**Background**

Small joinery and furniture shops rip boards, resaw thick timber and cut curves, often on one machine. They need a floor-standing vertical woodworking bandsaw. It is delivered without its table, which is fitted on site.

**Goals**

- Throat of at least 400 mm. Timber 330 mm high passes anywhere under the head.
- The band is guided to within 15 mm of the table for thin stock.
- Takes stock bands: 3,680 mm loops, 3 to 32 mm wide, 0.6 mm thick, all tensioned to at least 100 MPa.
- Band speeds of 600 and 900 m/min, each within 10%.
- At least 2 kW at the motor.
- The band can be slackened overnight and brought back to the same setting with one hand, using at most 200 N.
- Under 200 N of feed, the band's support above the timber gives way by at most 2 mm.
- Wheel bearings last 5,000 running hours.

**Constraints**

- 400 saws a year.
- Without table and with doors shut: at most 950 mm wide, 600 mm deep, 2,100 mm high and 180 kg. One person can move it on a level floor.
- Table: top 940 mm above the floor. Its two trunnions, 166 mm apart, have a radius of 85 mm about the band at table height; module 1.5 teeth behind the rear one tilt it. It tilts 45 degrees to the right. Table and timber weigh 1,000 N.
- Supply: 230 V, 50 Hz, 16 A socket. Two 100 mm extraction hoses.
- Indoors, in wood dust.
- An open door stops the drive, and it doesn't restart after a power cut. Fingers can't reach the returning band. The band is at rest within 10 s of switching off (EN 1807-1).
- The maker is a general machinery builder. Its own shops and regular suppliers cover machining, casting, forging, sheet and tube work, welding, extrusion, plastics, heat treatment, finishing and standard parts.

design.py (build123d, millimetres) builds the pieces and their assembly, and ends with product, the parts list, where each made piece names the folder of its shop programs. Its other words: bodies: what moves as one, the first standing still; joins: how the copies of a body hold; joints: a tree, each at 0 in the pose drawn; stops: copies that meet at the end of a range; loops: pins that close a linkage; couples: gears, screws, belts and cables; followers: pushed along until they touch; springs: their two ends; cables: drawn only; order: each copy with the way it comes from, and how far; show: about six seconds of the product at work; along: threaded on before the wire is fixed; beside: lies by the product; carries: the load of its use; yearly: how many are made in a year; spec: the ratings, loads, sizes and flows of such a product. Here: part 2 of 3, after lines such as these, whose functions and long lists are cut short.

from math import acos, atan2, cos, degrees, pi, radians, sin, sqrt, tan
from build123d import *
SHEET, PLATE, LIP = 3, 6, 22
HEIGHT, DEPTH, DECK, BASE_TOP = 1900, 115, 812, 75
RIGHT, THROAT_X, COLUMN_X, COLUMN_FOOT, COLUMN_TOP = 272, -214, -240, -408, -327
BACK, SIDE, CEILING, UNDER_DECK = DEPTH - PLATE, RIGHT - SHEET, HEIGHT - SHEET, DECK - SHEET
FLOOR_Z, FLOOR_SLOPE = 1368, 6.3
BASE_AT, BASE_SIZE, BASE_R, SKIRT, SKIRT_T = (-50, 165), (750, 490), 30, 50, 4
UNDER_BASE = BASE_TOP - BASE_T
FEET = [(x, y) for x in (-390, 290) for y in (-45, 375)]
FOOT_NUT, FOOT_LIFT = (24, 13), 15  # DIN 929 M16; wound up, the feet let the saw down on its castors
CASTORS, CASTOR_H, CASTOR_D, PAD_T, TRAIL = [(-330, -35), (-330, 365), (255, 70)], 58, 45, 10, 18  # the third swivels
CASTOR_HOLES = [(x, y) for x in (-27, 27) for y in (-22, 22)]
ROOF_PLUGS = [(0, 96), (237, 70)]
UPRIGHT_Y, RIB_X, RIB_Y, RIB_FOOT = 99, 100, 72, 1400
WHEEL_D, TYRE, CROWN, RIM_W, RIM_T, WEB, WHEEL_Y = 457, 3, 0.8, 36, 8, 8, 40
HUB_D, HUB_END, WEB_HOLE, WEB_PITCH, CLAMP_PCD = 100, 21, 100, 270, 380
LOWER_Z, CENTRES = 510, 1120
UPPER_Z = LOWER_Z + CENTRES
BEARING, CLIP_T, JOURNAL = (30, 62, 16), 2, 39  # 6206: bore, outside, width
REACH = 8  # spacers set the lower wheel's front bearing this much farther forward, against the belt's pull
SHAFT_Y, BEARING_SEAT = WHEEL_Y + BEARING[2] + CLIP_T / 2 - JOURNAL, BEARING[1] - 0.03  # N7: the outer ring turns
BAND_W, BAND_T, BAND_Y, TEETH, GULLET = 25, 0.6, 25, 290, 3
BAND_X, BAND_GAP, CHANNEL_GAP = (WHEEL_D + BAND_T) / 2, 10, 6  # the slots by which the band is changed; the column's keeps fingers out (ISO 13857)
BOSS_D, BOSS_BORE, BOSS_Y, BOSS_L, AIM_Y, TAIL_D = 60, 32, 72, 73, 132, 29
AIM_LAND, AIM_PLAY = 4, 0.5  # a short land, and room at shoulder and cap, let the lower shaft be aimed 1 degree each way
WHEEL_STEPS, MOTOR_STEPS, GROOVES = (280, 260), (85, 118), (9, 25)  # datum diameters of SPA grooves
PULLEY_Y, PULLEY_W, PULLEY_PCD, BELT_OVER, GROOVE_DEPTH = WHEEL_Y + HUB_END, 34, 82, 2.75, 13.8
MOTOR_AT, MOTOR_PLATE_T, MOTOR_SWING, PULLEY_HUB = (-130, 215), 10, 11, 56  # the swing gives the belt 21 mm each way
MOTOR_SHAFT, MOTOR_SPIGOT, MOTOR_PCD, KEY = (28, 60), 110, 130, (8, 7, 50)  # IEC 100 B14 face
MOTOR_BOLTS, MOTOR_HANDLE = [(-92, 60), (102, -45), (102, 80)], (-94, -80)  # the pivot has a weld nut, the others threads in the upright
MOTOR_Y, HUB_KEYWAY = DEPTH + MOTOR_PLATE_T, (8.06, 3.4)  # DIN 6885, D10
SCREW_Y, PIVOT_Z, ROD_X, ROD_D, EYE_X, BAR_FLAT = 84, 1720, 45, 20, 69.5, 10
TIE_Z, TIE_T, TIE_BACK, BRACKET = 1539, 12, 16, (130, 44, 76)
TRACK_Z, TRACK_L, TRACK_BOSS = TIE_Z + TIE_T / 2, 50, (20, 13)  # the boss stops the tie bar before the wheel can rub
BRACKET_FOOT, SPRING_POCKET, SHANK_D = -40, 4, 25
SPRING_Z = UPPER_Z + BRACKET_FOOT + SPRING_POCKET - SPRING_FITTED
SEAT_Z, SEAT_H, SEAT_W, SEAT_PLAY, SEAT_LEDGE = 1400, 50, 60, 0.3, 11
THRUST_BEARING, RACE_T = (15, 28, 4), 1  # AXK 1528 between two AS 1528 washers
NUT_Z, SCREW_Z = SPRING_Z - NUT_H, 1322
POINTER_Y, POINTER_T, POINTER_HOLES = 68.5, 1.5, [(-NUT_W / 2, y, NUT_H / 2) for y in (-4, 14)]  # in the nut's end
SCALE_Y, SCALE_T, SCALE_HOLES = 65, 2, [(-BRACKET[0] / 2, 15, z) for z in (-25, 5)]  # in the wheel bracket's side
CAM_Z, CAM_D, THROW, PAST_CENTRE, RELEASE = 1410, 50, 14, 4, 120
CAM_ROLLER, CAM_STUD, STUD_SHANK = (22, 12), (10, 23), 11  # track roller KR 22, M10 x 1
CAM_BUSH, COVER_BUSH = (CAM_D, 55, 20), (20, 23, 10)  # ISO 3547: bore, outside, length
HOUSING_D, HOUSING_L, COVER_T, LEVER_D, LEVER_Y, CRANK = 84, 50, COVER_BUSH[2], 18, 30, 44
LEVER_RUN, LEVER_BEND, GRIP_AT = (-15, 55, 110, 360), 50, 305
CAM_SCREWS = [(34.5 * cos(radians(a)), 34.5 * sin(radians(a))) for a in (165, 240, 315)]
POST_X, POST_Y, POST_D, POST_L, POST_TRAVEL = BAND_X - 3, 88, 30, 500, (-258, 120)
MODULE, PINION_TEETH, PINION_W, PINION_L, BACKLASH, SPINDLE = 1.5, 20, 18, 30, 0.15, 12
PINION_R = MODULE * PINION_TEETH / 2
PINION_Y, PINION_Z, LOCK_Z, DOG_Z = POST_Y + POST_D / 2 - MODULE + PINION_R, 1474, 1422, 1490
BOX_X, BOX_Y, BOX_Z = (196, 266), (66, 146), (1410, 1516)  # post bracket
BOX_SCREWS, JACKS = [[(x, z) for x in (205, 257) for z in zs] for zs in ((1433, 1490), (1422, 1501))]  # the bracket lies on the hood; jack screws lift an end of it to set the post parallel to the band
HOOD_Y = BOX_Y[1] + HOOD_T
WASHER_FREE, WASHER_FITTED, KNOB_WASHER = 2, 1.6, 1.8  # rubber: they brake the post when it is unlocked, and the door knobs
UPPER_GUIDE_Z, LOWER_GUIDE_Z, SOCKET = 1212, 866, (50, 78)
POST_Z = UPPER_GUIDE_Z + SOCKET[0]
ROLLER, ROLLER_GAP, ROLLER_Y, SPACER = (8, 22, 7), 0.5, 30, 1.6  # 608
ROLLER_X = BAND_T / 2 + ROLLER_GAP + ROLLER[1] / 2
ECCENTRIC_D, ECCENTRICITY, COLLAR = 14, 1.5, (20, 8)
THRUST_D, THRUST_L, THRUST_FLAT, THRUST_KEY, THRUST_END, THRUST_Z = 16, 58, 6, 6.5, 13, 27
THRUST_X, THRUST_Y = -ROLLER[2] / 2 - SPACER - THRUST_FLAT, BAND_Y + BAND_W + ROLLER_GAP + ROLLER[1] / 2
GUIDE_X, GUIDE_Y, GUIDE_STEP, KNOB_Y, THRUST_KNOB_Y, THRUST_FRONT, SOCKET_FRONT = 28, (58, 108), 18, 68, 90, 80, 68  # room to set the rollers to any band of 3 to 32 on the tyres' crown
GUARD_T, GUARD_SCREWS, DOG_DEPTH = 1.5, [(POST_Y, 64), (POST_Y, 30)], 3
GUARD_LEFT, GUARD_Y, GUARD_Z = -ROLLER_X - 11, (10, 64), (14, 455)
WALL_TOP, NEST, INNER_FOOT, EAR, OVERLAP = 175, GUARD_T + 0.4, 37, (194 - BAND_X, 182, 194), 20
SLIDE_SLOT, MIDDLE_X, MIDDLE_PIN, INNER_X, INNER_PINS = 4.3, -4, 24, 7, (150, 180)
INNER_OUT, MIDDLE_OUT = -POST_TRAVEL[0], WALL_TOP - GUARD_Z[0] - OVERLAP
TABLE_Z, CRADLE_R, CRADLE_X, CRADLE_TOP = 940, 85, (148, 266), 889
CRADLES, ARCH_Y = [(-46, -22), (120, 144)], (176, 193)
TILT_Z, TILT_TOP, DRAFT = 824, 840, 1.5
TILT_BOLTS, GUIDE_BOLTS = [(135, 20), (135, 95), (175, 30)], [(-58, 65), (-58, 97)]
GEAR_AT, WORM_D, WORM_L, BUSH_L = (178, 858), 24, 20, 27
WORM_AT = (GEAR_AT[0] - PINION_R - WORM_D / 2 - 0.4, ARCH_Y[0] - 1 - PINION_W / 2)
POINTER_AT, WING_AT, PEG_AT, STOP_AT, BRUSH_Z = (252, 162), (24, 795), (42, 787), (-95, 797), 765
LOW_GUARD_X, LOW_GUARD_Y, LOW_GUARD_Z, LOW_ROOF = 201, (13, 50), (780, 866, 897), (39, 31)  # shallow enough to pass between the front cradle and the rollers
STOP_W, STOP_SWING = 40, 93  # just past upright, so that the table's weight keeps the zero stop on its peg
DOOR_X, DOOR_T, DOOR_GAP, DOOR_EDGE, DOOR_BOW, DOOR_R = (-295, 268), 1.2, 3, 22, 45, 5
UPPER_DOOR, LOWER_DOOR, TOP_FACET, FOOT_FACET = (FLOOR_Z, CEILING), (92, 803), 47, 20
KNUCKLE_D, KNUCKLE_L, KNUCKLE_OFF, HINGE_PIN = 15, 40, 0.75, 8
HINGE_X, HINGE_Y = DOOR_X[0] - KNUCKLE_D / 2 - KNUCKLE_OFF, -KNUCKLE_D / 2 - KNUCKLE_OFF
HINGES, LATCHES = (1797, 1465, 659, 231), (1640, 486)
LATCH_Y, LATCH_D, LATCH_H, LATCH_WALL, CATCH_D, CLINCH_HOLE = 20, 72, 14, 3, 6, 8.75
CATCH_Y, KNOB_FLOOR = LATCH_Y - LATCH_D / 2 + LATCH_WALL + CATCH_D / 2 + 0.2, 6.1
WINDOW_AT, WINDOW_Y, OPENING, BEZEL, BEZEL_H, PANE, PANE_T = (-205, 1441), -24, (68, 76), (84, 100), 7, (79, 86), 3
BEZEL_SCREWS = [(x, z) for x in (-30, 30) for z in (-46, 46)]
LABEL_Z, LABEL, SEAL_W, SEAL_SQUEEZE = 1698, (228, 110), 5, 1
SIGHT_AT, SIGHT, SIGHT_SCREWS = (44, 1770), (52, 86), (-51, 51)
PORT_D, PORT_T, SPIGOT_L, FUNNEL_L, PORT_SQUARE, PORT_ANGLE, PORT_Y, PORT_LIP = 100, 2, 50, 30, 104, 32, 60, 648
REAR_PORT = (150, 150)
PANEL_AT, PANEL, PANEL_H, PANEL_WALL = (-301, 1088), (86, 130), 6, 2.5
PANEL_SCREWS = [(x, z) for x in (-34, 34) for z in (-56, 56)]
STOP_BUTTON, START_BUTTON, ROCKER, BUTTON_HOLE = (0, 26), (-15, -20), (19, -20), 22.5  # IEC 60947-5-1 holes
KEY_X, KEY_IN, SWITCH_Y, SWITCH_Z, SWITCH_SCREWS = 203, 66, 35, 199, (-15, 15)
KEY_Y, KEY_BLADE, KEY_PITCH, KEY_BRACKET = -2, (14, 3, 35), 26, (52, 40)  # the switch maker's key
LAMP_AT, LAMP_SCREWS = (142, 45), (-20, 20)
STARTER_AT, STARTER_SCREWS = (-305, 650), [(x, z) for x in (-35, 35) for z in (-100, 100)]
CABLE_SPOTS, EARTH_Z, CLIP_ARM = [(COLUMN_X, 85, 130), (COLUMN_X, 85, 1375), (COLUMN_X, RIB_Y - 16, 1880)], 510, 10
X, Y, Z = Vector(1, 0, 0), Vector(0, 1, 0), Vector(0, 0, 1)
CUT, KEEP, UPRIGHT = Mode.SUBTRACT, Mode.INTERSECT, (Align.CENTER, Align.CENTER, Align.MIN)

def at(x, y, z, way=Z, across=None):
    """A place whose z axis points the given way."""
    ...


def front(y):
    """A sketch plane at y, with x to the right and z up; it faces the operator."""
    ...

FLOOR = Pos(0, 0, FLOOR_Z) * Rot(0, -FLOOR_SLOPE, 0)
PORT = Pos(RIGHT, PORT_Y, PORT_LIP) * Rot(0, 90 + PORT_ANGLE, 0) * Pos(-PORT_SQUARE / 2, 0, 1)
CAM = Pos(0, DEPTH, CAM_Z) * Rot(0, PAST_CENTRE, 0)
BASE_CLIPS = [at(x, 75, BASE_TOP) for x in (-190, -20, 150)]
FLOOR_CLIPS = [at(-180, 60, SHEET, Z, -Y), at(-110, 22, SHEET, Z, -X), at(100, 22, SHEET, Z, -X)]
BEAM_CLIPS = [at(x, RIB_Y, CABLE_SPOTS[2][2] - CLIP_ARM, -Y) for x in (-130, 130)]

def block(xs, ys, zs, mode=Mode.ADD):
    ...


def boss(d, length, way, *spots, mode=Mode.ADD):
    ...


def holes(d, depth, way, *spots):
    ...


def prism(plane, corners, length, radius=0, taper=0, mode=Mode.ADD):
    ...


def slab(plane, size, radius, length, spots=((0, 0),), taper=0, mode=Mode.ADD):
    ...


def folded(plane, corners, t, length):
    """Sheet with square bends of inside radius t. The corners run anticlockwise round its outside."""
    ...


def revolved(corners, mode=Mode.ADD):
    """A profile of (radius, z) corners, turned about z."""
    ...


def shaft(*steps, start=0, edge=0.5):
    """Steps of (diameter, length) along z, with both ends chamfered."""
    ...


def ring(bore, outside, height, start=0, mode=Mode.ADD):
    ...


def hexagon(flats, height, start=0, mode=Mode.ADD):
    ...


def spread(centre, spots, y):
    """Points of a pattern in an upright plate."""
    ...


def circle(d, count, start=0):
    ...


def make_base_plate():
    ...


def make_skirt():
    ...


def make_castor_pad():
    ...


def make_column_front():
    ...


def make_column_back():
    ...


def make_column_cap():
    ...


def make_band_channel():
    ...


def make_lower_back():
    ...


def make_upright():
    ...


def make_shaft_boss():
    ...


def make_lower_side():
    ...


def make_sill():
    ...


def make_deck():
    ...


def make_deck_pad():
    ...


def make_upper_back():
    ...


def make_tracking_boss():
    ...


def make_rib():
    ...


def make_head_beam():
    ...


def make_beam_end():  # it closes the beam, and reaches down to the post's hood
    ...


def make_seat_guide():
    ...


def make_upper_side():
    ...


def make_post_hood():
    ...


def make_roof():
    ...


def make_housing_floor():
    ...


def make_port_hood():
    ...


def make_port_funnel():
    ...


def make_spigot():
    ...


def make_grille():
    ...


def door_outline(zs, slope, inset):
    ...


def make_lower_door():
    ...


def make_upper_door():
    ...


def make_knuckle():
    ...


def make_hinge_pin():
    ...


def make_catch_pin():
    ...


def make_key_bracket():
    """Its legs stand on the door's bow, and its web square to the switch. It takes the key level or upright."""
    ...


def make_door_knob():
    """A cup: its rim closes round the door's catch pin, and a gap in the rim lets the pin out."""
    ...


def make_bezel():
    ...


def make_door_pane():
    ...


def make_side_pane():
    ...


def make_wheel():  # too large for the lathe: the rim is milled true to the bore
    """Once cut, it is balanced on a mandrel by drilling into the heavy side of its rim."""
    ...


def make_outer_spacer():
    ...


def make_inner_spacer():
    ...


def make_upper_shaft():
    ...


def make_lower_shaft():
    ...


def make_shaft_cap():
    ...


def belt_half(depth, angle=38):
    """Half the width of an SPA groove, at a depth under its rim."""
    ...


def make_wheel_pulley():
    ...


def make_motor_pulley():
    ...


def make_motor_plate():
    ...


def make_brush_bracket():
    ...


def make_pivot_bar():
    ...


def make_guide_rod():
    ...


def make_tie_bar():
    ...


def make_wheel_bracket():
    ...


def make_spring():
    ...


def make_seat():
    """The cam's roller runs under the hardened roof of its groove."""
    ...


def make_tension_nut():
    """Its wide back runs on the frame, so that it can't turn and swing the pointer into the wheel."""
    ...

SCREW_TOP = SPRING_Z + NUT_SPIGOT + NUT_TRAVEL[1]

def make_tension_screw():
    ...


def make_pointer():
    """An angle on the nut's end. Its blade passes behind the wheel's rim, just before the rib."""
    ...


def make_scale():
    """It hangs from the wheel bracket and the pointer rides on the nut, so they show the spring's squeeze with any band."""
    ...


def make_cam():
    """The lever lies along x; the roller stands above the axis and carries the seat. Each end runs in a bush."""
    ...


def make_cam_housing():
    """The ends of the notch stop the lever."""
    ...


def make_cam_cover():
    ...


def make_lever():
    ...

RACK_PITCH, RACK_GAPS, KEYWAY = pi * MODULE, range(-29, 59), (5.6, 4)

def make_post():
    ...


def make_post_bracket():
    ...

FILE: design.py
def make_pinion():
    base, root = PINION_R * cos(radians(20)), PINION_R - 1.25 * MODULE

    def flank(r, side, k):
        roll = acos(base / max(r, base))
        a = 2 * pi * k / PINION_TEETH + side * ((RACK_PITCH / 2 - BACKLASH) / (2 * PINION_R) + tan(radians(20)) - radians(20) - tan(roll) + roll)
        return r * cos(a), r * sin(a)

    with BuildPart() as p:
        with BuildSketch():
            with BuildLine():
                for k in range(PINION_TEETH):
                    for side in -1, 1:
                        Line(flank(root, side, k), flank(base, side, k))
                        ThreePointArc(*[flank(r, side, k) for r in (base, PINION_R, PINION_R + MODULE)])
                    Line(flank(PINION_R + MODULE, -1, k), flank(PINION_R + MODULE, 1, k))
                    Line(flank(root, 1, k), flank(root, -1, k + 1))
            make_face()
        extrude(amount=PINION_W)
        boss(25, PINION_L - PINION_W, Z, (0, 0, PINION_W))
        holes(SPINDLE, PINION_L, Z, (0, 0, 0))
        holes(5, PINION_R, X, (0, 0, (PINION_W + PINION_L) / 2))
    return p.part


def spindle(length):
    with BuildPart() as p:
        shaft((SPINDLE - 0.05, length))
    return p.part


def make_pinion_shaft():
    return spindle(112)


def make_gear_shaft():
    return spindle(ARCH_Y[1] - CRADLES[1][0] - 4)


ECCENTRICS = [(side * ROLLER_X, ECCENTRICITY) for side in (-1, 1)]


def guide_body(foot, top, step):
    """Seats for two eccentrics and the thrust bar, each with a thread for its thumb screw."""
    block((-GUIDE_X, GUIDE_X), GUIDE_Y, (foot, 12))
    block((-GUIDE_X, step), (THRUST_FRONT, GUIDE_Y[1]), (12, top))
    holes(ECCENTRIC_D, GUIDE_Y[1], Y, *spread((0, 0), ECCENTRICS, 0))
    holes(THRUST_D, GUIDE_Y[1], Y, (THRUST_X, 0, THRUST_Z))
    holes(6, GUIDE_X - ROLLER_X, X, (-GUIDE_X, KNOB_Y, ECCENTRICITY), (ROLLER_X, KNOB_Y, ECCENTRICITY), (-GUIDE_X, THRUST_KNOB_Y, THRUST_Z))


def make_upper_guide():
    with BuildPart() as p:
        guide_body(-12, SOCKET[1], GUIDE_STEP)
        block((-GUIDE_X, GUIDE_STEP), (SOCKET_FRONT, GUIDE_Y[1]), (40, SOCKET[1]))
        holes(POST_D, SOCKET[1] - SOCKET[0], Z, (POST_X - BAND_X, POST_Y, SOCKET[0]))
        holes(8.5, GUIDE_STEP, -X, (GUIDE_STEP, *GUARD_SCREWS[0]))
        holes(8, GUIDE_X - GUIDE_STEP + 2, X, (-GUIDE_X, *GUARD_SCREWS[0]))
        holes(5, 14, -X, (GUIDE_STEP, *GUARD_SCREWS[1]))
    return p.part


def make_lower_guide():
    foot = TILT_TOP - LOWER_GUIDE_Z
    with BuildPart() as p:
        guide_body(foot, 40, 2)  # cut back on the right, where the tilted table passes
        block((-GUIDE_X - 40, -GUIDE_X), GUIDE_Y, (foot, foot + 8))
        holes(6.6, 8, Z, *[(x, y, foot) for x, y in GUIDE_BOLTS])
    return p.part


ECCENTRIC_Y = ROLLER_Y + ROLLER[2] + SPACER


def make_eccentric():
    with BuildPart() as p:
        shaft(COLLAR, (ECCENTRIC_D - 0.06, 60))  # the collar is knurled: fingers turn it to set the roller
        holes(6, 15, Z, (0, ECCENTRICITY, 0))
    return p.part


def make_thrust_bar():
    with BuildPart() as p:
        shaft((THRUST_D - 0.06, THRUST_L), start=-9)
        block((THRUST_FLAT, THRUST_D), (-THRUST_D, THRUST_D), (-9, THRUST_END), CUT)
        block((-THRUST_D, -THRUST_KEY), (-THRUST_D, THRUST_D), (-9, THRUST_L - 9), CUT)  # the thumb screw bears on this flat, and squares the roller
        holes(6, THRUST_D, X, (-THRUST_D / 2, 0, 0))
    return p.part


def make_roller_stud():
    with BuildPart() as p:
        shaft((6, 10), (4.6, 2), (ROLLER[0], ROLLER[2] - 0.2), (12, 9), start=-11.8)
        for xs in (-6, -5), (5, 6):  # flats for a 10 mm spanner
            block(xs, (-6, 6), (ROLLER[2] + 3, ROLLER[2] + 9), CUT)
    return p.part


def slide_slot(x, y, low, high):
    """In a guard's front, for shoulder screws that run from low to high."""
    with BuildSketch(front(y + GUARD_T)) as slot, Locations((x, (low + high) / 2)):
        SlotCenterToCenter(high - low - SLIDE_SLOT + 4, SLIDE_SLOT, rotation=90)
    extrude(slot.sketch, GUARD_T, mode=CUT)


def make_guard():
    """With its two screws slack it draws off forward, extensions and all, for a change of band."""
    left, right, (fore, rear), (foot, top) = GUARD_LEFT, GUIDE_STEP + GUARD_T, GUARD_Y, GUARD_Z
    with BuildPart() as p:
        folded(Plane.XY.offset(foot), [(left, rear), (left, fore), (right, fore), (right, GUIDE_Y[1])], GUARD_T, top - foot)
        block((left, left + 2 * GUARD_T), GUARD_Y, (WALL_TOP, top), CUT)  # room for the wheel
        block((GUIDE_STEP, right), (rear, GUIDE_Y[1]), (SOCKET[1], top), CUT)
        block((GUIDE_STEP, right), (rear, GUIDE_Y[1]), (foot, GUARD_SCREWS[1][1] - 10), CUT)
        for width, (y, z) in zip((8.4, 5.4), GUARD_SCREWS):
            with BuildSketch(Plane.YZ.offset(GUIDE_STEP)), Locations((y + 20 - width / 2, z)):
                SlotOverall(40, width)
            extrude(amount=GUARD_T, mode=CUT)
        slide_slot(MIDDLE_X, fore, MIDDLE_PIN, MIDDLE_PIN + MIDDLE_OUT + 1)
        slide_slot(INNER_X, fore, INNER_PINS[0], INNER_PINS[1] + INNER_OUT + 1)
    return p.part


def extension(k, foot, top):
    """An angle that lies k deep in the guard's front left corner."""
    left, fore = GUARD_LEFT + k * NEST, GUARD_Y[0] + k * NEST
    folded(Plane.XY.offset(foot), [(left, GUARD_Y[1]), (left, fore), (GUIDE_STEP - 2, fore)], GUARD_T, top - foot)
    block((left, left + 2 * GUARD_T), GUARD_Y, (WALL_TOP, top), CUT)
    return left, fore


def make_middle_extension():
    pull = INNER_PINS[1] + INNER_OUT - MIDDLE_OUT
    with BuildPart() as p:
        _, fore = extension(1, GUARD_Z[0], pull + 10)
        slide_slot(INNER_X, fore, INNER_PINS[1] - MIDDLE_OUT - 5, pull)
        holes(3, GUARD_T, Y, (MIDDLE_X, fore, MIDDLE_PIN))
    return p.part


def make_inner_extension():
    with BuildPart() as p:
        _, fore = extension(2, INNER_FOOT, EAR[2])
        block((EAR[0], 0), (fore, fore + GUARD_T), EAR[1:])
        holes(3, GUARD_T, Y, *[(INNER_X, fore, z) for z in INNER_PINS])
    return p.part


# ---- Tilt base

def tilt_blank(stock=0):
    """The casting, parted at its foot, with stock on the faces that are cut."""
    (left, right), (front_y, rear_y), foot = CRADLE_X, CRADLES, Plane.XY.offset(TILT_Z - stock)
    with BuildPart() as p:
        plan = [(120, front_y[0] - 3), (right + 3, front_y[0] - 3), (right + 3, front_y[1] + 3), (198, front_y[1] + 3), (198, 66), (right + 3, 66), (right + 3, ARCH_Y[1] + 3), (120, ARCH_Y[1] + 3)]
        prism(foot, plan, TILT_TOP - TILT_Z + 2 * stock, 5, taper=DRAFT)
        for (x0, x1), (y0, y1) in (CRADLE_X, front_y), (CRADLE_X, rear_y), ((164, 224), ARCH_Y):
            slab(Plane.XY.offset(TILT_TOP), (x1 - x0, y1 - y0), 3, CRADLE_TOP - TILT_TOP, [((x0 + x1) / 2, (y0 + y1) / 2)], taper=DRAFT)
        holes(2 * (CRADLE_R - stock), rear_y[1] - front_y[0], Y, (BAND_X, front_y[0], TABLE_Z))
        for x, way in (164, 1), (224, -1):
            prism(front(ARCH_Y[1]), [(x, CRADLE_TOP - 16), (x + 16 * way, CRADLE_TOP), (x, CRADLE_TOP)], ARCH_Y[1] - ARCH_Y[0], mode=CUT)
    return p.part

def make_tilt_base():
    with BuildPart() as p:
        add(tilt_blank())
        holes(11, TILT_TOP - TILT_Z, Z, *[(x, y, TILT_Z) for x, y in TILT_BOLTS])
        holes(11, TABLE_Z - TILT_Z, Z, *[(BAND_X, sum(ys) / 2, TILT_Z) for ys in CRADLES])  # for the table's clamp screws
        holes(6, TILT_TOP - TILT_Z, Z, *[(BAND_X + x, y, TILT_Z) for x, y in GUIDE_BOLTS])
        holes(5, TILT_TOP - TILT_Z, Z, *[(POINTER_AT[0] + x, POINTER_AT[1], TILT_Z) for x in (-7, 7)])
        holes(18, TILT_TOP - TILT_Z, Z, (*WORM_AT, TILT_Z))
        holes(SPINDLE, ARCH_Y[1] - CRADLES[1][0], -Y, (GEAR_AT[0], ARCH_Y[1], GEAR_AT[1]))
    return p.part


def worm_blank():
    collar = GEAR_AT[1] - TILT_TOP - 3 - WORM_L / 2
    with BuildPart() as p:
        shaft((SPINDLE - 0.05, BUSH_L + 26), (18, collar), (WORM_D + 2 * MODULE, WORM_L), start=-WORM_L / 2 - collar - BUSH_L - 26)
    return p.part


def make_worm():
    r, slope = WORM_D / 2, tan(radians(20))
    root, tip = [RACK_PITCH / 4 + BACKLASH + h * MODULE * slope for h in (-1.25, 1.5)]
    with BuildPart() as turn:
        with BuildSketch(Plane.XZ):
            Polygon((r - 1.25 * MODULE, -root), (r + 1.5 * MODULE, -tip), (r + 1.5 * MODULE, tip), (r - 1.25 * MODULE, root), align=None)
        sweep(path=Helix(RACK_PITCH, RACK_PITCH, r), is_frenet=True)
    with BuildPart() as p:
        add(worm_blank())
        for k in range(-3, 3):
            add(Pos(0, 0, k * RACK_PITCH) * turn.part, mode=CUT)
    return p.part


def make_tilt_pointer():
    with BuildPart() as p:
        folded(Plane.YZ.offset(-14), [(-8, 0), (16, 0), (16, 34)], 1.5, 28)
        prism(front(16), [(-14, 34), (-14, 32), (14, 18), (14, 34)], 1.5, mode=CUT)
        holes(5.5, 1.5, Z, (-7, 0, 0), (7, 0, 0))
    return p.part

def make_lower_guard():
    """It covers the band's teeth from the front and from both sides. With its knob out it draws forward, then off to the right under the table."""
    left, right, (fore, rear), (foot, eaves, top) = LOW_GUARD_X, RIGHT + GUARD_T, LOW_GUARD_Y, LOW_GUARD_Z
    slope, bend = right - 10, 2 * GUARD_T
    with BuildPart() as p:
        block((left, right), LOW_GUARD_Y, (foot, top))
        fillet(p.edges().filter_by(Axis.Z).group_by(Axis.Y)[0], bend)
        offset(amount=-GUARD_T, openings=[*p.faces().filter_by(Axis.Z), p.faces().sort_by(Axis.Y)[-1]])
        block((left, RIGHT), LOW_GUARD_Y, (foot, TILT_Z + 2), CUT)
        block((left, right), (fore, fore + bend), (foot, TILT_Z + 2), CUT)
        prism(front(rear), [(slope - top + eaves, top), (slope, eaves), (right, eaves), (right, top)], rear - fore, mode=CUT)
        folded(Plane((slope, fore, eaves), X + Z, Z - X).offset(2), [(-2, 0), (bend, 0), (bend, LOW_ROOF[1])], GUARD_T, LOW_ROOF[0])  # it slopes, to clear the tilted table
        holes(6.6, GUARD_T, X, (RIGHT, *WING_AT))
        with BuildSketch(Plane.YZ.offset(RIGHT)), Locations((rear, PEG_AT[1])):  # a screw's head in it keeps the guard from swinging into the band
            SlotCenterToCenter(2 * (rear - PEG_AT[0]), 6)
        extrude(amount=GUARD_T, mode=CUT)
    return p.part


def make_zero_stop():
    """Swung up, its bolt carries the table at zero tilt."""
    with BuildPart() as p:
        folded(Plane.XY.offset(-STOP_W / 2), [(-95, 26), (-95, 0), (35, 0)], SHEET, STOP_W)
        holes(8.5, SHEET, Y, (0, 0, 0))
        holes(6.6, SHEET, X, (-95, 17, 0))
    return p.part


# ---- Control panel

def panel_hollow():
    with BuildPart() as p:
        slab(Plane.XY, [s - 2 * PANEL_WALL for s in PANEL], 6, PANEL_H - PANEL_WALL, taper=3)
    return p.part


def make_panel():
    with BuildPart() as p:
        slab(Plane.XY, PANEL, 8, PANEL_H, taper=3)
        fillet(p.edges().group_by(Axis.Z)[-1], 1.5)
        add(panel_hollow(), mode=CUT)
        with Locations(*PANEL_SCREWS):
            Cone(3.4, 3.6, PANEL_H - PANEL_WALL, align=UPRIGHT)
        holes(3.4, PANEL_H, Z, *[(x, y, 0) for x, y in PANEL_SCREWS])
        holes(BUTTON_HOLE, PANEL_H, Z, (*STOP_BUTTON, 0), (*START_BUTTON, 0))
        slab(Plane.XY, (13, 19.2), 0.3, PANEL_H, [ROCKER], mode=CUT)
        for x in range(-24, 25, 6):
            length = 8 + x * x / 100
            slab(Plane.XY.offset(PANEL_H - 0.8), (3, length), 1.4, 1, [(x, side * (PANEL[1] / 2 - 3 - length / 2)) for side in (-1, 1)], mode=CUT)
    return p.part


# ---- Bought parts

def fastener(d, length, head, height, dome=0, flats=0):
    """A screw: its head stands on z = 0 and its shank points down."""
    with BuildPart() as p:
        if flats:
            hexagon(flats, height)
        else:
            revolved([(0, 0), (head / 2, 0), (head / 2, height * (0.25 if dome else 0.9)), (head * (0.3 if dome else 0.45), height), (0, height)])
            hexagon(0.6 * d, height / 2, height / 2, CUT)
        boss(d, length, -Z, (0, 0, 0))
    return p.part


def cap_screw(d, length):
    return fastener(d, length, {3: 5.5, 5: 8.5, 6: 10, 8: 13}[d], d)


def button_screw(d, length):
    return fastener(d, length, {3: 5.7, 4: 7.6, 5: 9.5, 8: 14}[d], 0.55 * d, dome=True)


def bolt(d, length):
    return fastener(d, length, 0, {6: 4, 10: 6.4}[d], flats={6: 10, 10: 16}[d])


def make_countersunk():
    with BuildPart() as p:
        revolved([(0, -20), (4, -20), (4, -4.95), (8.95, 0), (0, 0)])
        hexagon(5, 3.5, -3.5, CUT)
    return p.part


def set_screw(d, length, dog=()):
    with BuildPart() as p:
        shaft(*[dog] * bool(dog), (d, length - (dog[1] if dog else 0)), start=-length)
        hexagon(d / 2, d / 2, -d / 2, CUT)
    return p.part


def nut(d, flats, height, dome=0):
    with BuildPart() as p:
        hexagon(flats, height)
        if dome:
            boss(0.95 * flats, dome - 0.475 * flats, Z, (0, 0, 0))
            with Locations((0, 0, dome - 0.475 * flats)):
                Sphere(0.475 * flats, arc_size1=0, align=UPRIGHT)
        holes(d, 1.2 * d if dome else height, Z, (0, 0, 0))
    return p.part


def lock_nut(d):
    flats, body, height = {4: (7, 3.2, 5), 5: (8, 4.7, 6.2), 8: (13, 6.8, 9.2)}[d]
    with BuildPart() as p:
        hexagon(flats, body)
        boss(0.9 * flats, height, Z, (0, 0, 0))
        holes(d, height, Z, (0, 0, 0))
    return p.part


def washer(bore, outside, height, gap=0):
    with BuildPart() as p:
        ring(bore, outside, height)
        if gap:
            block((0, outside), (-gap / 2, gap / 2), (0, height), CUT)
    return p.part


def round_part(*steps, start=0, bore=0):
    with BuildPart() as p:
        shaft(*steps, start=start)
        if bore:
            holes(bore, sum(length for _, length in steps), Z, (0, 0, start))
    return p.part


def star_knob(d, length, across, height):
    with BuildPart() as p:
        shaft((d, length), (across / 2, height / 2), (across, height / 2), start=-length)
        holes(across / 3, height, Z, *[(x, y, 0) for x, y in circle(1.15 * across, 7)])
    return p.part


def handwheel(d, rim, dish):
    """The hub stands on z = 0; the rim lies dish above it."""
    r = (d - rim) / 2
    with BuildPart() as p:
        with BuildSketch(Plane.XZ):
            Polygon((12, 12), (r, dish - 2.5), (r, dish + 2.5), (12, 18), align=None)
            with Locations((r, dish)):
                Circle(rim / 2)
        revolve()
        with BuildSketch():
            Circle(r - rim / 2 - 1)
            Circle(20, mode=CUT)
            for angle in 45, 135:
                Rectangle(d, rim, rotation=angle, mode=CUT)
        extrude(amount=2 * dish, mode=CUT)
        shaft((28, 22))
        holes(SPINDLE, 22, Z, (0, 0, 0))
        holes(6, 15, X, (0, 0, 7))
    return p.part


def make_grip(bore=LEVER_D - 0.6, depth=LEVER_RUN[-1] - GRIP_AT, stud=0):
    with BuildPart() as p:
        with BuildSketch(Plane.XZ):
            with BuildLine():
                Polyline((16, 88), (13, 95), (0, 95), (0, 0), (11, 0), (14, 6), (14, 20))
                ThreePointArc((14, 20), (13, 50), (16, 88))
            make_face()
        revolve()
        if stud:
            boss(bore, stud, -Z, (0, 0, 0))
        else:
            holes(bore, depth, Z, (0, 0, 0))
    return p.part


def make_wing_nut():
    with BuildPart() as p:
        revolved([(0, 0), (10, 0), (8, 13), (0, 13)])
        prism(front(2), [(-8, 4), (8, 4), (25, 21), (17, 26), (7, 13), (-7, 13), (-17, 26), (-25, 21)], 4)
        holes(10, 13, Z, (0, 0, 0))
    return p.part


def make_eye_bolt():
    with BuildPart() as p:
        boss(25, 14, X, (-7, 0, 0))
        boss(12, 44, Z, (0, 0, 0))
        holes(12, 14, X, (-7, 0, 0))
    return p.part


def make_tyre():
    """The band rides up on its crown, which holds the teeth clear of the rubber."""
    r, half = WHEEL_D / 2, RIM_W / 2 - 1
    with BuildPart() as p:
        with BuildSketch(Plane.XZ):
            with BuildLine():
                Polyline((r - CROWN, half), (r - TYRE, half), (r - TYRE, -half), (r - CROWN, -half))
                ThreePointArc((r - CROWN, -half), (r, 0), (r - CROWN, half))
            make_face()
        revolve()
    return p.part


def make_band():
    """On the cutting run the teeth point down, with 10 degrees of hook."""
    r, half = WHEEL_D / 2, pi * WHEEL_D / 2
    pitch = 2 * (CENTRES + half) / TEETH
    with BuildPart() as p:
        with BuildSketch(front(BAND_W)), Locations((0, CENTRES / 2)):
            SlotCenterToCenter(CENTRES, WHEEL_D + 2 * BAND_T, rotation=90)
            SlotCenterToCenter(CENTRES, WHEEL_D, rotation=90, mode=CUT)
        extrude(amount=BAND_W)
        with BuildPart(mode=Mode.PRIVATE) as gullet:
            prism(Plane.YZ.offset(-2), [(-1, 0), (0, 0), (GULLET, pitch - 3), (GULLET, pitch), (0, pitch - 0.5), (-1, pitch - 0.5)], 4)
        runs = [k * pitch for k in range(TEETH // 2)]
        places = [Pos(r, 0, s) if s < CENTRES else Pos(0, 0, CENTRES) * Rot(0, -degrees((s - CENTRES) / r), 0) * Pos(r, 0, 0) for s in runs]
        with Locations(*places, *[Pos(0, 0, CENTRES) * Rot(0, 180, 0) * place for place in places]):
            add(gullet.part, mode=CUT)
    return p.part


def make_belt():
    """An XPA belt in the front grooves, drawn about the wheel's axis."""
    motor, big, small = Vector(MOTOR_AT[0], MOTOR_AT[1] - LOWER_Z), WHEEL_STEPS[0] / 2, MOTOR_STEPS[0] / 2
    lean = degrees(acos((big - small) / motor.length))
    ways = [motor.normalized().rotate(Axis.Z, a) for a in (lean, 180, -lean, 0)]
    with BuildPart() as p:
        with BuildLine() as loop:
            ThreePointArc(*[way * big for way in ways[:3]])
            ThreePointArc(*[motor + ways[k] * small for k in (2, 3, 0)])
            for way in ways[0], ways[2]:
                Line(way * big, motor + way * small)
        with BuildSketch(Plane(ways[0] * big, ways[0], ways[0].cross(Z))):
            Polygon(*[(BELT_OVER - depth, side * belt_half(depth)) for depth, side in ((10, -1), (0, -1), (0, 1), (10, 1))], align=None)
        sweep(path=loop.wire())
    return p.part


def make_motor():
    with BuildPart() as p:
        shaft((165, 12), (196, 135), (170, 215), (160, 28), (MOTOR_SPIGOT, 3.5), start=-390)  # the brake lies under the cowl
        with Locations((0, 0, -243)), PolarLocations(89, 24):
            Box(14, 3, 200, align=UPRIGHT)
        slab(Plane.XZ.offset(-150), (110, 120), 10, 75, [(0, -110)])
        boss(24, 20, -X, (-55, 125, -110))  # cable gland
        boss(10, 45, Y, (0, 95, -350))  # the brake's hand release
        holes(MOTOR_SHAFT[0] + 0.1, 60, -Z, (0, 0, 3.5))
        holes(8, 16, -Z, *[(x, y, 0) for x, y in circle(MOTOR_PCD, 4, 45)])
    return p.part


def make_motor_shaft():
    with BuildPart() as p:
        shaft((MOTOR_SHAFT[0], MOTOR_SHAFT[1] + 56), start=-56)
        add(make_key(), mode=CUT)
    return p.part


def make_key():
    with BuildPart() as p:
        with BuildSketch(Plane.YZ.offset(MOTOR_SHAFT[0] / 2 - 4)), Locations((0, MOTOR_SHAFT[1] / 2)):
            SlotOverall(KEY[2], KEY[0], rotation=90)
        extrude(amount=KEY[1])
    return p.part


def make_foot():
    with BuildPart() as p:
        shaft((60, 12), (40, 4), (16, 76))
        hexagon(8, 10, 82, CUT)  # under the cap nut that locks it: a key turns the foot from above
    return p.part


def castor_plate():
    slab(Plane.XY, (70, 60), 6, -2.5)
    holes(6.6, 2.5, -Z, *[(x, y, 0) for x, y in CASTOR_HOLES])


def castor_fork(top, trail):
    axle = CASTOR_D / 2 - CASTOR_H
    for y in -11, 13:
        prism(front(y), [(-20, top), (trail - 8, axle - 8), (trail + 8, axle - 8), (20, top)], 2)
    boss(8, 26, Y, (trail, -13, axle))


def make_castor():
    with BuildPart() as p:
        castor_plate()
        castor_fork(-2, 0)
    return p.part


def make_swivel_plate():
    with BuildPart() as p:
        castor_plate()
        ring(12.2, 44, 4, -6.5)
    return p.part


def make_swivel_fork():
    with BuildPart() as p:
        shaft((48, 5), (12, 4), start=-11.6)
        castor_fork(-11, -TRAIL)
    return p.part


def make_cam_stud():
    with BuildPart() as p:
        shaft(CAM_STUD, (17.5, 0.6), (13, CAM_ROLLER[1] + 0.4), start=-CAM_STUD[1])
        hexagon(5, 4, CAM_ROLLER[1] - 3, CUT)
    return p.part


def make_seal(zs, slope):
    """A foam trim on the door's edge, drawn free: the frame squeezes it."""
    with BuildPart() as p:
        prism(front(SEAL_SQUEEZE), door_outline(zs, slope, 0), SEAL_SQUEEZE + DOOR_GAP, 2 * DOOR_R)
        prism(front(-DOOR_GAP), door_outline(zs, slope, DOOR_T), 4, 2 * DOOR_R - DOOR_T)
        prism(front(SEAL_SQUEEZE), door_outline(zs, slope, SEAL_W), 10, mode=CUT)
    return p.part


def make_brush():
    with BuildPart() as p:
        block((-20, 20), (-15, 15), (-12, 0))
        with Locations((0, 0, LOWER_Z + WHEEL_D / 2 - BRUSH_Z)), GridLocations(8, 8, 5, 4):
            Cylinder(2.5, 16, align=UPRIGHT)
        holes(4, 10, -Z, (-10, 0, 0), (10, 0, 0))
    return p.part


def make_door_switch():
    with BuildPart() as p:
        block((-22, 22), (-15, 15), (-KEY_IN - 14, 0))
        slab(front(3), (KEY_BLADE[0] + 4, KEY_BLADE[1] + 2.6), 0.5, 18, [(0, -KEY_IN)], mode=CUT)
        holes(4, 10, -Z, *[(x, 0, 0) for x in SWITCH_SCREWS])
    return p.part


def make_switch_key():
    wide, thick, long = KEY_BLADE
    with BuildPart() as p:
        slab(Plane.XY, (KEY_PITCH + 12, 16), 2, 2)
        block((-wide / 2, wide / 2), (-thick / 2, thick / 2), (0, long))
        block((-3, 3), (-thick, thick), (long - 12, long - 6), CUT)
        slab(Plane.XY, (4.5, 9), 2.2, 2, circle(KEY_PITCH, 2), mode=CUT)  # slots, to line it up with the switch
    return p.part


def make_cable_clip():
    with BuildPart() as p:
        block((-5, 5), (-5, CLIP_ARM), (0, 1.2))
        boss(9, 10, X, (-5, CLIP_ARM, 4.5))
        holes(7, 10, X, (-5, CLIP_ARM, 4.5))
        holes(4.3, 1.2, Z, (0, 0, 0))
    return p.part


def make_button():
    with BuildPart() as p:
        shaft((22, 45), (29, 5), start=-45)
        holes(16.2, 16, -Z, (0, 0, 5))
    return p.part


def make_button_cap(d, height):
    with BuildPart() as p:
        revolved([(0, -7), (8, -7), (8, 9), (d / 2, 9), (d / 2, 9 + height), (0, 9 + height)])
        fillet(p.edges().group_by(Axis.Z)[-1], 0.6 * height)
    return p.part


def make_rocker():
    with BuildPart() as p:
        block((-9.5, 9.5), (-6.35, 6.35), (-11, 0))
        block((-3.9, 3.9), (-2.4, 2.4), (-17.1, -11))
        block((-10.5, 10.5), (-7.5, 7.5), (0, 2))
        prism(front(5), [(-8.3, 2), (8.3, 2), (8.3, 5.1), (-8.3, 2.2)], 10)
    return p.part


def make_lamp():
    with BuildPart() as p:
        shaft((16, 14), (64, 14), (56, 4), start=-14)
        holes(4, 10, Z, *[(x, 0, 0) for x in LAMP_SCREWS])
    return p.part


def make_starter():
    with BuildPart() as p:
        slab(Plane.XY, (100, 220), 8, 3)
        slab(Plane.XY, (100, 176), 10, 90)
        boss(21, 22, Y, (-16, 88, 50), (16, 88, 50))
        holes(5.5, 3, Z, *[(x, y, 0) for x, y in STARTER_SCREWS])
        holes(32, 3, Z, (0, 0, 0))  # rear knock-out
    return p.part


def make_lug():
    with BuildPart() as p:
        Cylinder(5, 0.8, align=UPRIGHT)
        block((0, 16), (-2, 2), (0, 0.8))
        boss(4, 8, X, (8, 0, 2.4))
        holes(5.3, 0.8, Z, (0, 0, 0))
    return p.part


def make_plug():
    with BuildPart() as p:
        shaft((14, 20), (37, 35))
        boss(4.8, 19, Z, (-9.5, 0, 55), (9.5, 0, 55))
    return p.part


# ---- Where the copies stand

GUIDES = [Pos(BAND_X, 0, z) for z in (UPPER_GUIDE_Z, LOWER_GUIDE_Z)]
ROLLERS = [g * r for g in GUIDES for r in (at(-ROLLER_X, ROLLER_Y + ROLLER[2], 0, -Y), at(ROLLER_X, ROLLER_Y + ROLLER[2], 0, -Y), at(-ROLLER[2] / 2, THRUST_Y, THRUST_Z, X))]
CLAMP_X = ROLLER_X + ECCENTRIC_D / 2 - 0.03
THUMBS = [g * t for g in GUIDES for t in (at(-CLAMP_X - 16, KNOB_Y, ECCENTRICITY, -X), at(THRUST_X - THRUST_KEY - 16, THRUST_KNOB_Y, THRUST_Z, -X))] + [GUIDES[0] * at(CLAMP_X + 16, KNOB_Y, ECCENTRICITY, X)]
WHEELS = [at(0, WHEEL_Y, z, Y) for z in (LOWER_Z, UPPER_Z)]
BEARINGS = [w * Pos(0, 0, z) for w, reach in zip(WHEELS, (REACH, 0)) for z in (-BEARING[2] - CLIP_T / 2 - reach, CLIP_T / 2)]
PADS = [Pos(x, y, UNDER_BASE - PAD_T) for x, y in CASTORS]
AXLES = [pad * at(x, 0, CASTOR_D / 2 - CASTOR_H, Y) for pad, x in zip(PADS, (0, 0, -TRAIL))]
SPIGOTS = [PORT * Pos(0, 0, FUNNEL_L), at(REAR_PORT[0], DEPTH, REAR_PORT[1], Y)]
MOTOR, MOTOR_PULLEY = at(MOTOR_AT[0], MOTOR_Y, MOTOR_AT[1], -Y), at(MOTOR_AT[0], PULLEY_Y, MOTOR_AT[1], Y)
PINIONS = [at(POST_X - PINION_W / 2, PINION_Y, PINION_Z, X), at(GEAR_AT[0], ARCH_Y[0] - 1, GEAR_AT[1], -Y)]
HANDWHEELS = [at(0, SCREW_Y, SCREW_Z + 22, -Z), at(RIGHT + 18, PINION_Y, PINION_Z, X), at(*WORM_AT, TILT_TOP - BUSH_L - 0.3, -Z)]
SWITCHES = [at(KEY_X, SWITCH_Y, CEILING), at(SIDE, SWITCH_Y, SWITCH_Z, X, -Z)]
KEYS = [at(KEY_X, KEY_Y, CEILING - KEY_IN, Y), at(KEY_X, KEY_Y, SWITCH_Z, Y, Z)]

FRAME_KNUCKLES = [z + dz for z, dz in zip(HINGES, 2 * (-KNUCKLE_L, 0.5))]  # each door's pair lies outside the frame's
DOOR_KNUCKLES = [z + dz for z, dz in zip(HINGES, 2 * (0, -KNUCKLE_L))]
KNOBS = [at(RIGHT, LATCH_Y, z, X) for z in LATCHES]
WINDOW, SIGHT_PANE, FASCIA = at(WINDOW_AT[0], WINDOW_Y, WINDOW_AT[1], -Y), at(SIDE, *SIGHT_AT, -X), at(PANEL_AT[0], 0, PANEL_AT[1], -Y)
BUTTONS = [FASCIA * Pos(*spot, PANEL_H) for spot in (STOP_BUTTON, START_BUTTON)]
LAMP, STOP, POINTER = FLOOR * at(*LAMP_AT, 0, -Z), Pos(STOP_AT[0], DEPTH, STOP_AT[1]), Pos(0, SCREW_Y, NUT_Z)
PLUG_AT = (STARTER_AT[0] - 16, 480, 18.5)
TOP, FLIP, EARTH = Pos(0, SCREW_Y, SCREW_TOP), Rot(180, 0, 0), at(STARTER_AT[0], DEPTH, EARTH_Z, Y, Z)
CLIPS = [*BASE_CLIPS, *[FLOOR * clip for clip in FLOOR_CLIPS], *BEAM_CLIPS]
CAM_STUD_AT, THRUST = CAM * at(0, 0.2 - PLATE, THROW, -Y), Pos(0, SCREW_Y, SEAT_Z + SEAT_H)


def copies(piece, places):
    return [place * piece for place in places]


def on(place, spots, z=0):
    return [place * Pos(x, y, z) for x, y in spots]

if __name__ == "__main__":
    here = Location()
    assembly = Compound(children=[
        here * make_base_plate(),  # Base plate-1
        Pos(*BASE_AT, UNDER_BASE - SKIRT) * make_skirt(),  # Skirt-1
        *copies(make_castor_pad(), PADS),  # Castor pad
        here * make_column_front(),  # Column front-1
        here * make_column_back(),  # Column back-1
        here * make_column_cap(),  # Column cap-1
        here * make_band_channel(),  # Band channel-1
        here * make_lower_back(),  # Lower back-1
        here * make_upright(),  # Upright-1
        at(0, BOSS_Y, LOWER_Z, Y) * make_shaft_boss(),  # Shaft boss-1
        here * make_lower_side(),  # Lower side-1
        here * make_sill(),  # Sill-1
        here * make_deck(),  # Deck-1
        here * make_deck_pad(),  # Deck pad-1
        here * make_upper_back(),  # Upper back-1
        at(ROD_X, DEPTH, TRACK_Z, -Y) * make_tracking_boss(),  # Tracking boss-1
        *copies(make_rib(), [Pos(-RIB_X, 0), Pos(RIB_X, 0)]),  # Rib
        here * make_head_beam(),  # Head beam-1
        here * make_beam_end(),  # Beam end-1
        here * make_seat_guide(),  # Seat guide-1
        here * make_upper_side(),  # Upper side-1
        here * make_post_hood(),  # Post hood-1
        here * make_roof(),  # Roof-1
        FLOOR * make_housing_floor(),  # Housing floor-1
        PORT * make_port_hood(),  # Port hood-1
        PORT * make_port_funnel(),  # Port funnel-1
        *copies(make_spigot(), SPIGOTS),  # Spigot
        *copies(make_grille(), [s * Pos(0, 0, SPIGOT_L - PORT_T) for s in SPIGOTS]),  # Grille
        *copies(make_knuckle(), [at(HINGE_X, HINGE_Y, z, Z, Y) for z in FRAME_KNUCKLES] + [at(HINGE_X, HINGE_Y, z) for z in DOOR_KNUCKLES]),  # Knuckle
        *copies(make_hinge_pin(), [at(HINGE_X, HINGE_Y, max(zs) + KNUCKLE_L) for zs in zip(FRAME_KNUCKLES, DOOR_KNUCKLES)]),  # Hinge pin
        *copies(round_part((12.4, 5), (16, 2), start=-5), on(here, ROOF_PLUGS, HEIGHT)),  # Roof plug

        *copies(make_foot(), on(here, FEET)),  # Foot
        *copies(nut(16, *FOOT_NUT), on(here, FEET, UNDER_BASE - FOOT_NUT[1])),  # Foot nut
        *copies(nut(16, 24, 12.8, 32), on(here, FEET, BASE_TOP)),  # Foot cap nut
        *copies(make_castor(), PADS[:2]),  # Castor
        *copies(castor_wheel := round_part((CASTOR_D, 21), start=-10.5, bore=8.2), AXLES[:2]),  # Castor wheel
        PADS[2] * make_swivel_plate(),  # Swivel plate-1
        PADS[2] * make_swivel_fork(),  # Swivel fork-1
        AXLES[2] * castor_wheel,  # Swivel wheel-1
        *copies(cap_screw(6, 10), [s * FLIP for pad in PADS for s in on(pad, CASTOR_HOLES, -2.5)]),  # Castor screw

        here * make_upper_door(),  # Upper door-1
        here * make_lower_door(),  # Lower door-1
        here * make_seal(UPPER_DOOR, FLOOR_SLOPE),  # Upper seal-1
        here * make_seal(LOWER_DOOR, 0),  # Lower seal-1
        *copies(make_catch_pin(), [at(DOOR_X[1], CATCH_Y, z, X) for z in LATCHES]),  # Catch pin
        *copies(make_key_bracket(), [Pos(KEY_X, 0, key.position.Z) for key in KEYS]),  # Key bracket
        *copies(make_switch_key(), KEYS),  # Switch key
        *copies(button_screw(4, 8), [s for key in KEYS for s in on(key, circle(KEY_PITCH, 2), 2)]),  # Key screw
        *copies(make_door_knob(), [k * Pos(0, 0, KNOB_WASHER) for k in KNOBS]),  # Door knob
        *copies(washer(8.4, 16, WASHER_FREE), KNOBS),  # Friction washer
        *copies(round_part((6, 11), (8, 10), (13, 5.5), start=-11), [k * Pos(0, 0, 0.9 - SHEET) for k in KNOBS]),  # Shoulder screw
        *copies(round_part((CLINCH_HOLE, 0.9), (11.1, 4.1), start=-0.9, bore=6), [k * FLIP * Pos(0, 0, SHEET) for k in (*KNOBS, at(RIGHT, *WING_AT, X))]),  # Knob nut
        WINDOW * make_door_pane(),  # Door pane-1
        WINDOW * make_bezel(),  # Bezel-1
        *copies(fastener(2.2, 6.5, 4.2, 1.8, dome=True), on(WINDOW * FLIP, BEZEL_SCREWS, DOOR_T)),  # Bezel screw
        SIGHT_PANE * make_side_pane(),  # Side pane-1
        *copies(button_screw(4, 12), [SIGHT_PANE * FLIP * Pos(0, y, SHEET) for y in SIGHT_SCREWS]),  # Pane screw
        *copies(lock_nut(4), [SIGHT_PANE * Pos(0, y, SHEET) for y in SIGHT_SCREWS]),  # Pane nut

        *copies(make_wheel(), WHEELS),  # Wheel
        *copies(make_tyre(), WHEELS),  # Tyre
        *copies(washer(41.6, *BEARING[1:]), BEARINGS),  # Bearing outer
        *copies(washer(BEARING[0], 41, BEARING[2]), BEARINGS),  # Bearing inner
        *copies(washer(54, BEARING[1] + 3, CLIP_T, 14), [w * Pos(0, 0, -CLIP_T / 2) for w in WHEELS]),  # Bore clip
        WHEELS[0] * Pos(0, 0, -CLIP_T / 2 - REACH) * make_outer_spacer(),  # Outer spacer-1
        WHEELS[0] * Pos(0, 0, -CLIP_T / 2 - REACH) * make_inner_spacer(),  # Inner spacer-1
        WHEELS[1] * Pos(0, 0, -CLIP_T / 2) * washer(30.1, 40, CLIP_T),  # Bearing shim-1
        *copies(washer(28.6, 37, 1.5, 4), [b * Pos(0, 0, -1.55) for b in BEARINGS[::2]]),  # Shaft clip
        at(0, SHAFT_Y - REACH, LOWER_Z, Y) * make_lower_shaft(),  # Lower shaft-1
        at(0, SHAFT_Y, UPPER_Z, Y) * make_upper_shaft(),  # Upper shaft-1
        at(0, BOSS_Y + BOSS_L + AIM_PLAY, LOWER_Z, Y) * make_shaft_cap(),  # Shaft cap-1
        at(0, BOSS_Y + BOSS_L + AIM_PLAY + PLATE, LOWER_Z, Y) * cap_screw(8, 25),  # Shaft screw-1
        *copies(set_screw(10, 16), [Pos(0, AIM_Y, LOWER_Z) * Rot(0, 90 * k, 0) * Pos(0, 0, TAIL_D / 2 + 16) for k in range(4)]),  # Aiming screw
        Pos(0, BAND_Y, LOWER_Z) * make_band(),  # Band-1
        at(0, PULLEY_Y, LOWER_Z, Y) * make_wheel_pulley(),  # Wheel pulley-1
        *copies(washer(8.4, 16, 0.5), on(WHEELS[0], circle(PULLEY_PCD, 3), HUB_END + WEB)),  # Pulley lock washer
        *copies(cap_screw(8, 20), on(WHEELS[0], circle(PULLEY_PCD, 3), HUB_END + WEB + 0.5)),  # Pulley screw
        at(0, PULLEY_Y + GROOVES[0], LOWER_Z, -Y) * make_belt(),  # Belt-1
        MOTOR * make_motor(),  # Motor-1
        MOTOR * make_motor_shaft(),  # Motor shaft-1
        MOTOR * make_key(),  # Key-1
        MOTOR_PULLEY * make_motor_pulley(),  # Motor pulley-1
        MOTOR_PULLEY * at(MOTOR_SHAFT[0] / 2 + 3 + 10, 0, PULLEY_W + 8, X) * set_screw(8, 10),  # Pulley set screw-1
        MOTOR * make_motor_plate(),  # Motor plate-1
        *copies(make_countersunk(), on(MOTOR, circle(MOTOR_PCD, 4, 45), MOTOR_PLATE_T - 0.3)),  # Motor screw
        *copies(washer(10.5, 20, 2), on(MOTOR, MOTOR_BOLTS, -2)),  # Motor washer
        *copies(bolt(10, 30), [b * FLIP for b in on(MOTOR, MOTOR_BOLTS, -2)]),  # Motor bolt
        MOTOR * Pos(*MOTOR_BOLTS[0], MOTOR_PLATE_T + PLATE) * nut(10, 17, 8),  # Motor nut-1
        MOTOR * Pos(*MOTOR_HANDLE) * FLIP * make_grip(8, stud=9),  # Motor handle-1
        Pos(0, 0, BRUSH_Z) * make_brush_bracket(),  # Brush bracket-1
        Pos(0, WHEEL_Y, BRUSH_Z) * make_brush(),  # Brush-1
        *copies(button_screw(4, 10), [Pos(x, WHEEL_Y, BRUSH_Z + 2) for x in (-10, 10)]),  # Brush screw
        *copies(cap_screw(6, 10), [at(x, UPRIGHT_Y - 2, BRUSH_Z + 20, -Y) for x in (-10, 10)]),  # Brush bracket screw

        at(0, SCREW_Y, PIVOT_Z, X, -Z) * make_pivot_bar(),  # Pivot bar-1
        *copies(make_eye_bolt(), [at(x, SCREW_Y, PIVOT_Z, Y) for x in (-EYE_X, EYE_X)]),  # Eye bolt
        *copies(nut(12, 18, 10.8), [at(x, BACK, PIVOT_Z, -Y) for x in (-EYE_X, EYE_X)]),  # Eye nut
        *copies(nut(12, 18, 9.6, 24), [at(x, DEPTH, PIVOT_Z, Y) for x in (-EYE_X, EYE_X)]),  # Eye cap nut
        *copies(make_guide_rod(), [Pos(x, SCREW_Y, TIE_Z + TIE_T) for x in (-ROD_X, ROD_X)]),  # Guide rod
        Pos(0, SCREW_Y, TIE_Z) * make_tie_bar(),  # Tie bar-1
        *copies(cap_screw(8, 25), [at(x, SCREW_Y, TIE_Z, -Z) for x in (-ROD_X, ROD_X)]),  # Tie screw
        Pos(0, SCREW_Y, UPPER_Z) * make_wheel_bracket(),  # Wheel bracket-1
        Pos(0, SCREW_Y, UPPER_Z + SHANK_D / 2 + 16) * set_screw(10, 16),  # Shaft set screw-1
        at(ROD_X, SCREW_Y + TIE_BACK + TRACK_L, TRACK_Z, Y) * star_knob(10, TRACK_L, 50, 22),  # Tracking knob-1
        at(ROD_X, DEPTH, TRACK_Z, Y) * make_wing_nut(),  # Tracking lock-1
        Pos(0, SCREW_Y, SPRING_Z) * make_spring(),  # Spring-1
        Pos(0, SCREW_Y, SEAT_Z) * make_seat(),  # Seat-1
        THRUST * washer(THRUST_BEARING[0] + 0.2, THRUST_BEARING[1], THRUST_BEARING[2] - RACE_T),  # Thrust washer-1
        THRUST * Pos(0, 0, THRUST_BEARING[2] - RACE_T) * washer(*THRUST_BEARING[:2], RACE_T),  # Thrust race-1
        Pos(0, SCREW_Y, SCREW_Z) * make_tension_screw(),  # Tension screw-1
        at(0, SCREW_Y, SEAT_Z - 1.62, Z, Y) * washer(12, 23, 1.3, 10),  # Screw clip-1
        Pos(0, SCREW_Y, NUT_Z) * make_tension_nut(),  # Tension nut-1
        TOP * washer(5.5, 18, 2),  # Stop washer-1
        TOP * Pos(0, 0, 2) * cap_screw(5, 12),  # Stop screw-1
        POINTER * make_pointer(),  # Pointer-1
        *copies(button_screw(4, 8), [POINTER * at(x - POINTER_T, y, z, -X) for x, y, z in POINTER_HOLES]),  # Pointer screw
        Pos(0, SCREW_Y, UPPER_Z) * make_scale(),  # Scale-1
        *copies(button_screw(4, 10), [at(x - SCALE_T, SCREW_Y + y, UPPER_Z + z, -X) for x, y, z in SCALE_HOLES]),  # Scale screw
        CAM * make_cam(),  # Cam-1
        CAM_STUD_AT * make_cam_stud(),  # Cam stud-1
        CAM_STUD_AT * round_part(CAM_ROLLER, start=0.7, bore=13.1),  # Cam roller-1
        at(0, DEPTH, CAM_Z, Y) * washer(CAM_BUSH[0], CAM_BUSH[1] + 0.08, CAM_BUSH[2]),  # Cam bush-1
        at(0, DEPTH + HOUSING_L, CAM_Z, Y) * washer(COVER_BUSH[0], COVER_BUSH[1] + 0.06, COVER_BUSH[2]),  # Cover bush-1
        CAM * Pos(0, LEVER_Y, 0) * make_lever(),  # Lever-1
        CAM * at(GRIP_AT, LEVER_Y + CRANK, 0, X) * make_grip(),  # Lever grip-1
        CAM * at(0, LEVER_Y + LEVER_D / 2 + 10, 0, Y) * set_screw(8, 10),  # Lever set screw-1
        Pos(0, DEPTH, CAM_Z) * make_cam_housing(),  # Cam housing-1
        at(0, DEPTH + HOUSING_L + COVER_T, CAM_Z, -Y) * make_cam_cover(),  # Cam cover-1
        *copies(cap_screw(6, 20), [at(*s, Y) for s in spread((0, CAM_Z), CAM_SCREWS, DEPTH + HOUSING_L + COVER_T)]),  # Cam screw
        HANDWHEELS[0] * handwheel(125, 15, 27),  # Tension handwheel-1
        *copies(handwheel(85, 12, 30), HANDWHEELS[1:]),  # Handwheel
        HANDWHEELS[0] * at(SPINDLE / 2 + 6.79, 0, 7, X) * set_screw(6, 10, dog=(4, 3.2)),  # Drive screw-1

        *copies(set_screw(6, 8), [h * at(SPINDLE / 2 + 7.98, 0, 7, X) for h in HANDWHEELS[1:]]),  # Handwheel screw

        here * make_post_bracket(),  # Post bracket-1
        *copies(button_screw(8, 20), [at(*s, Y) for s in spread((0, 0), BOX_SCREWS, HOOD_Y)]),  # Bracket screw
        *copies(set_screw(6, 10), [at(*s, Y) for s in spread((0, 0), JACKS, BOX_Y[1] + 10)]),  # Jack screw
        Pos(POST_X, POST_Y, POST_Z) * make_post(),  # Post-1
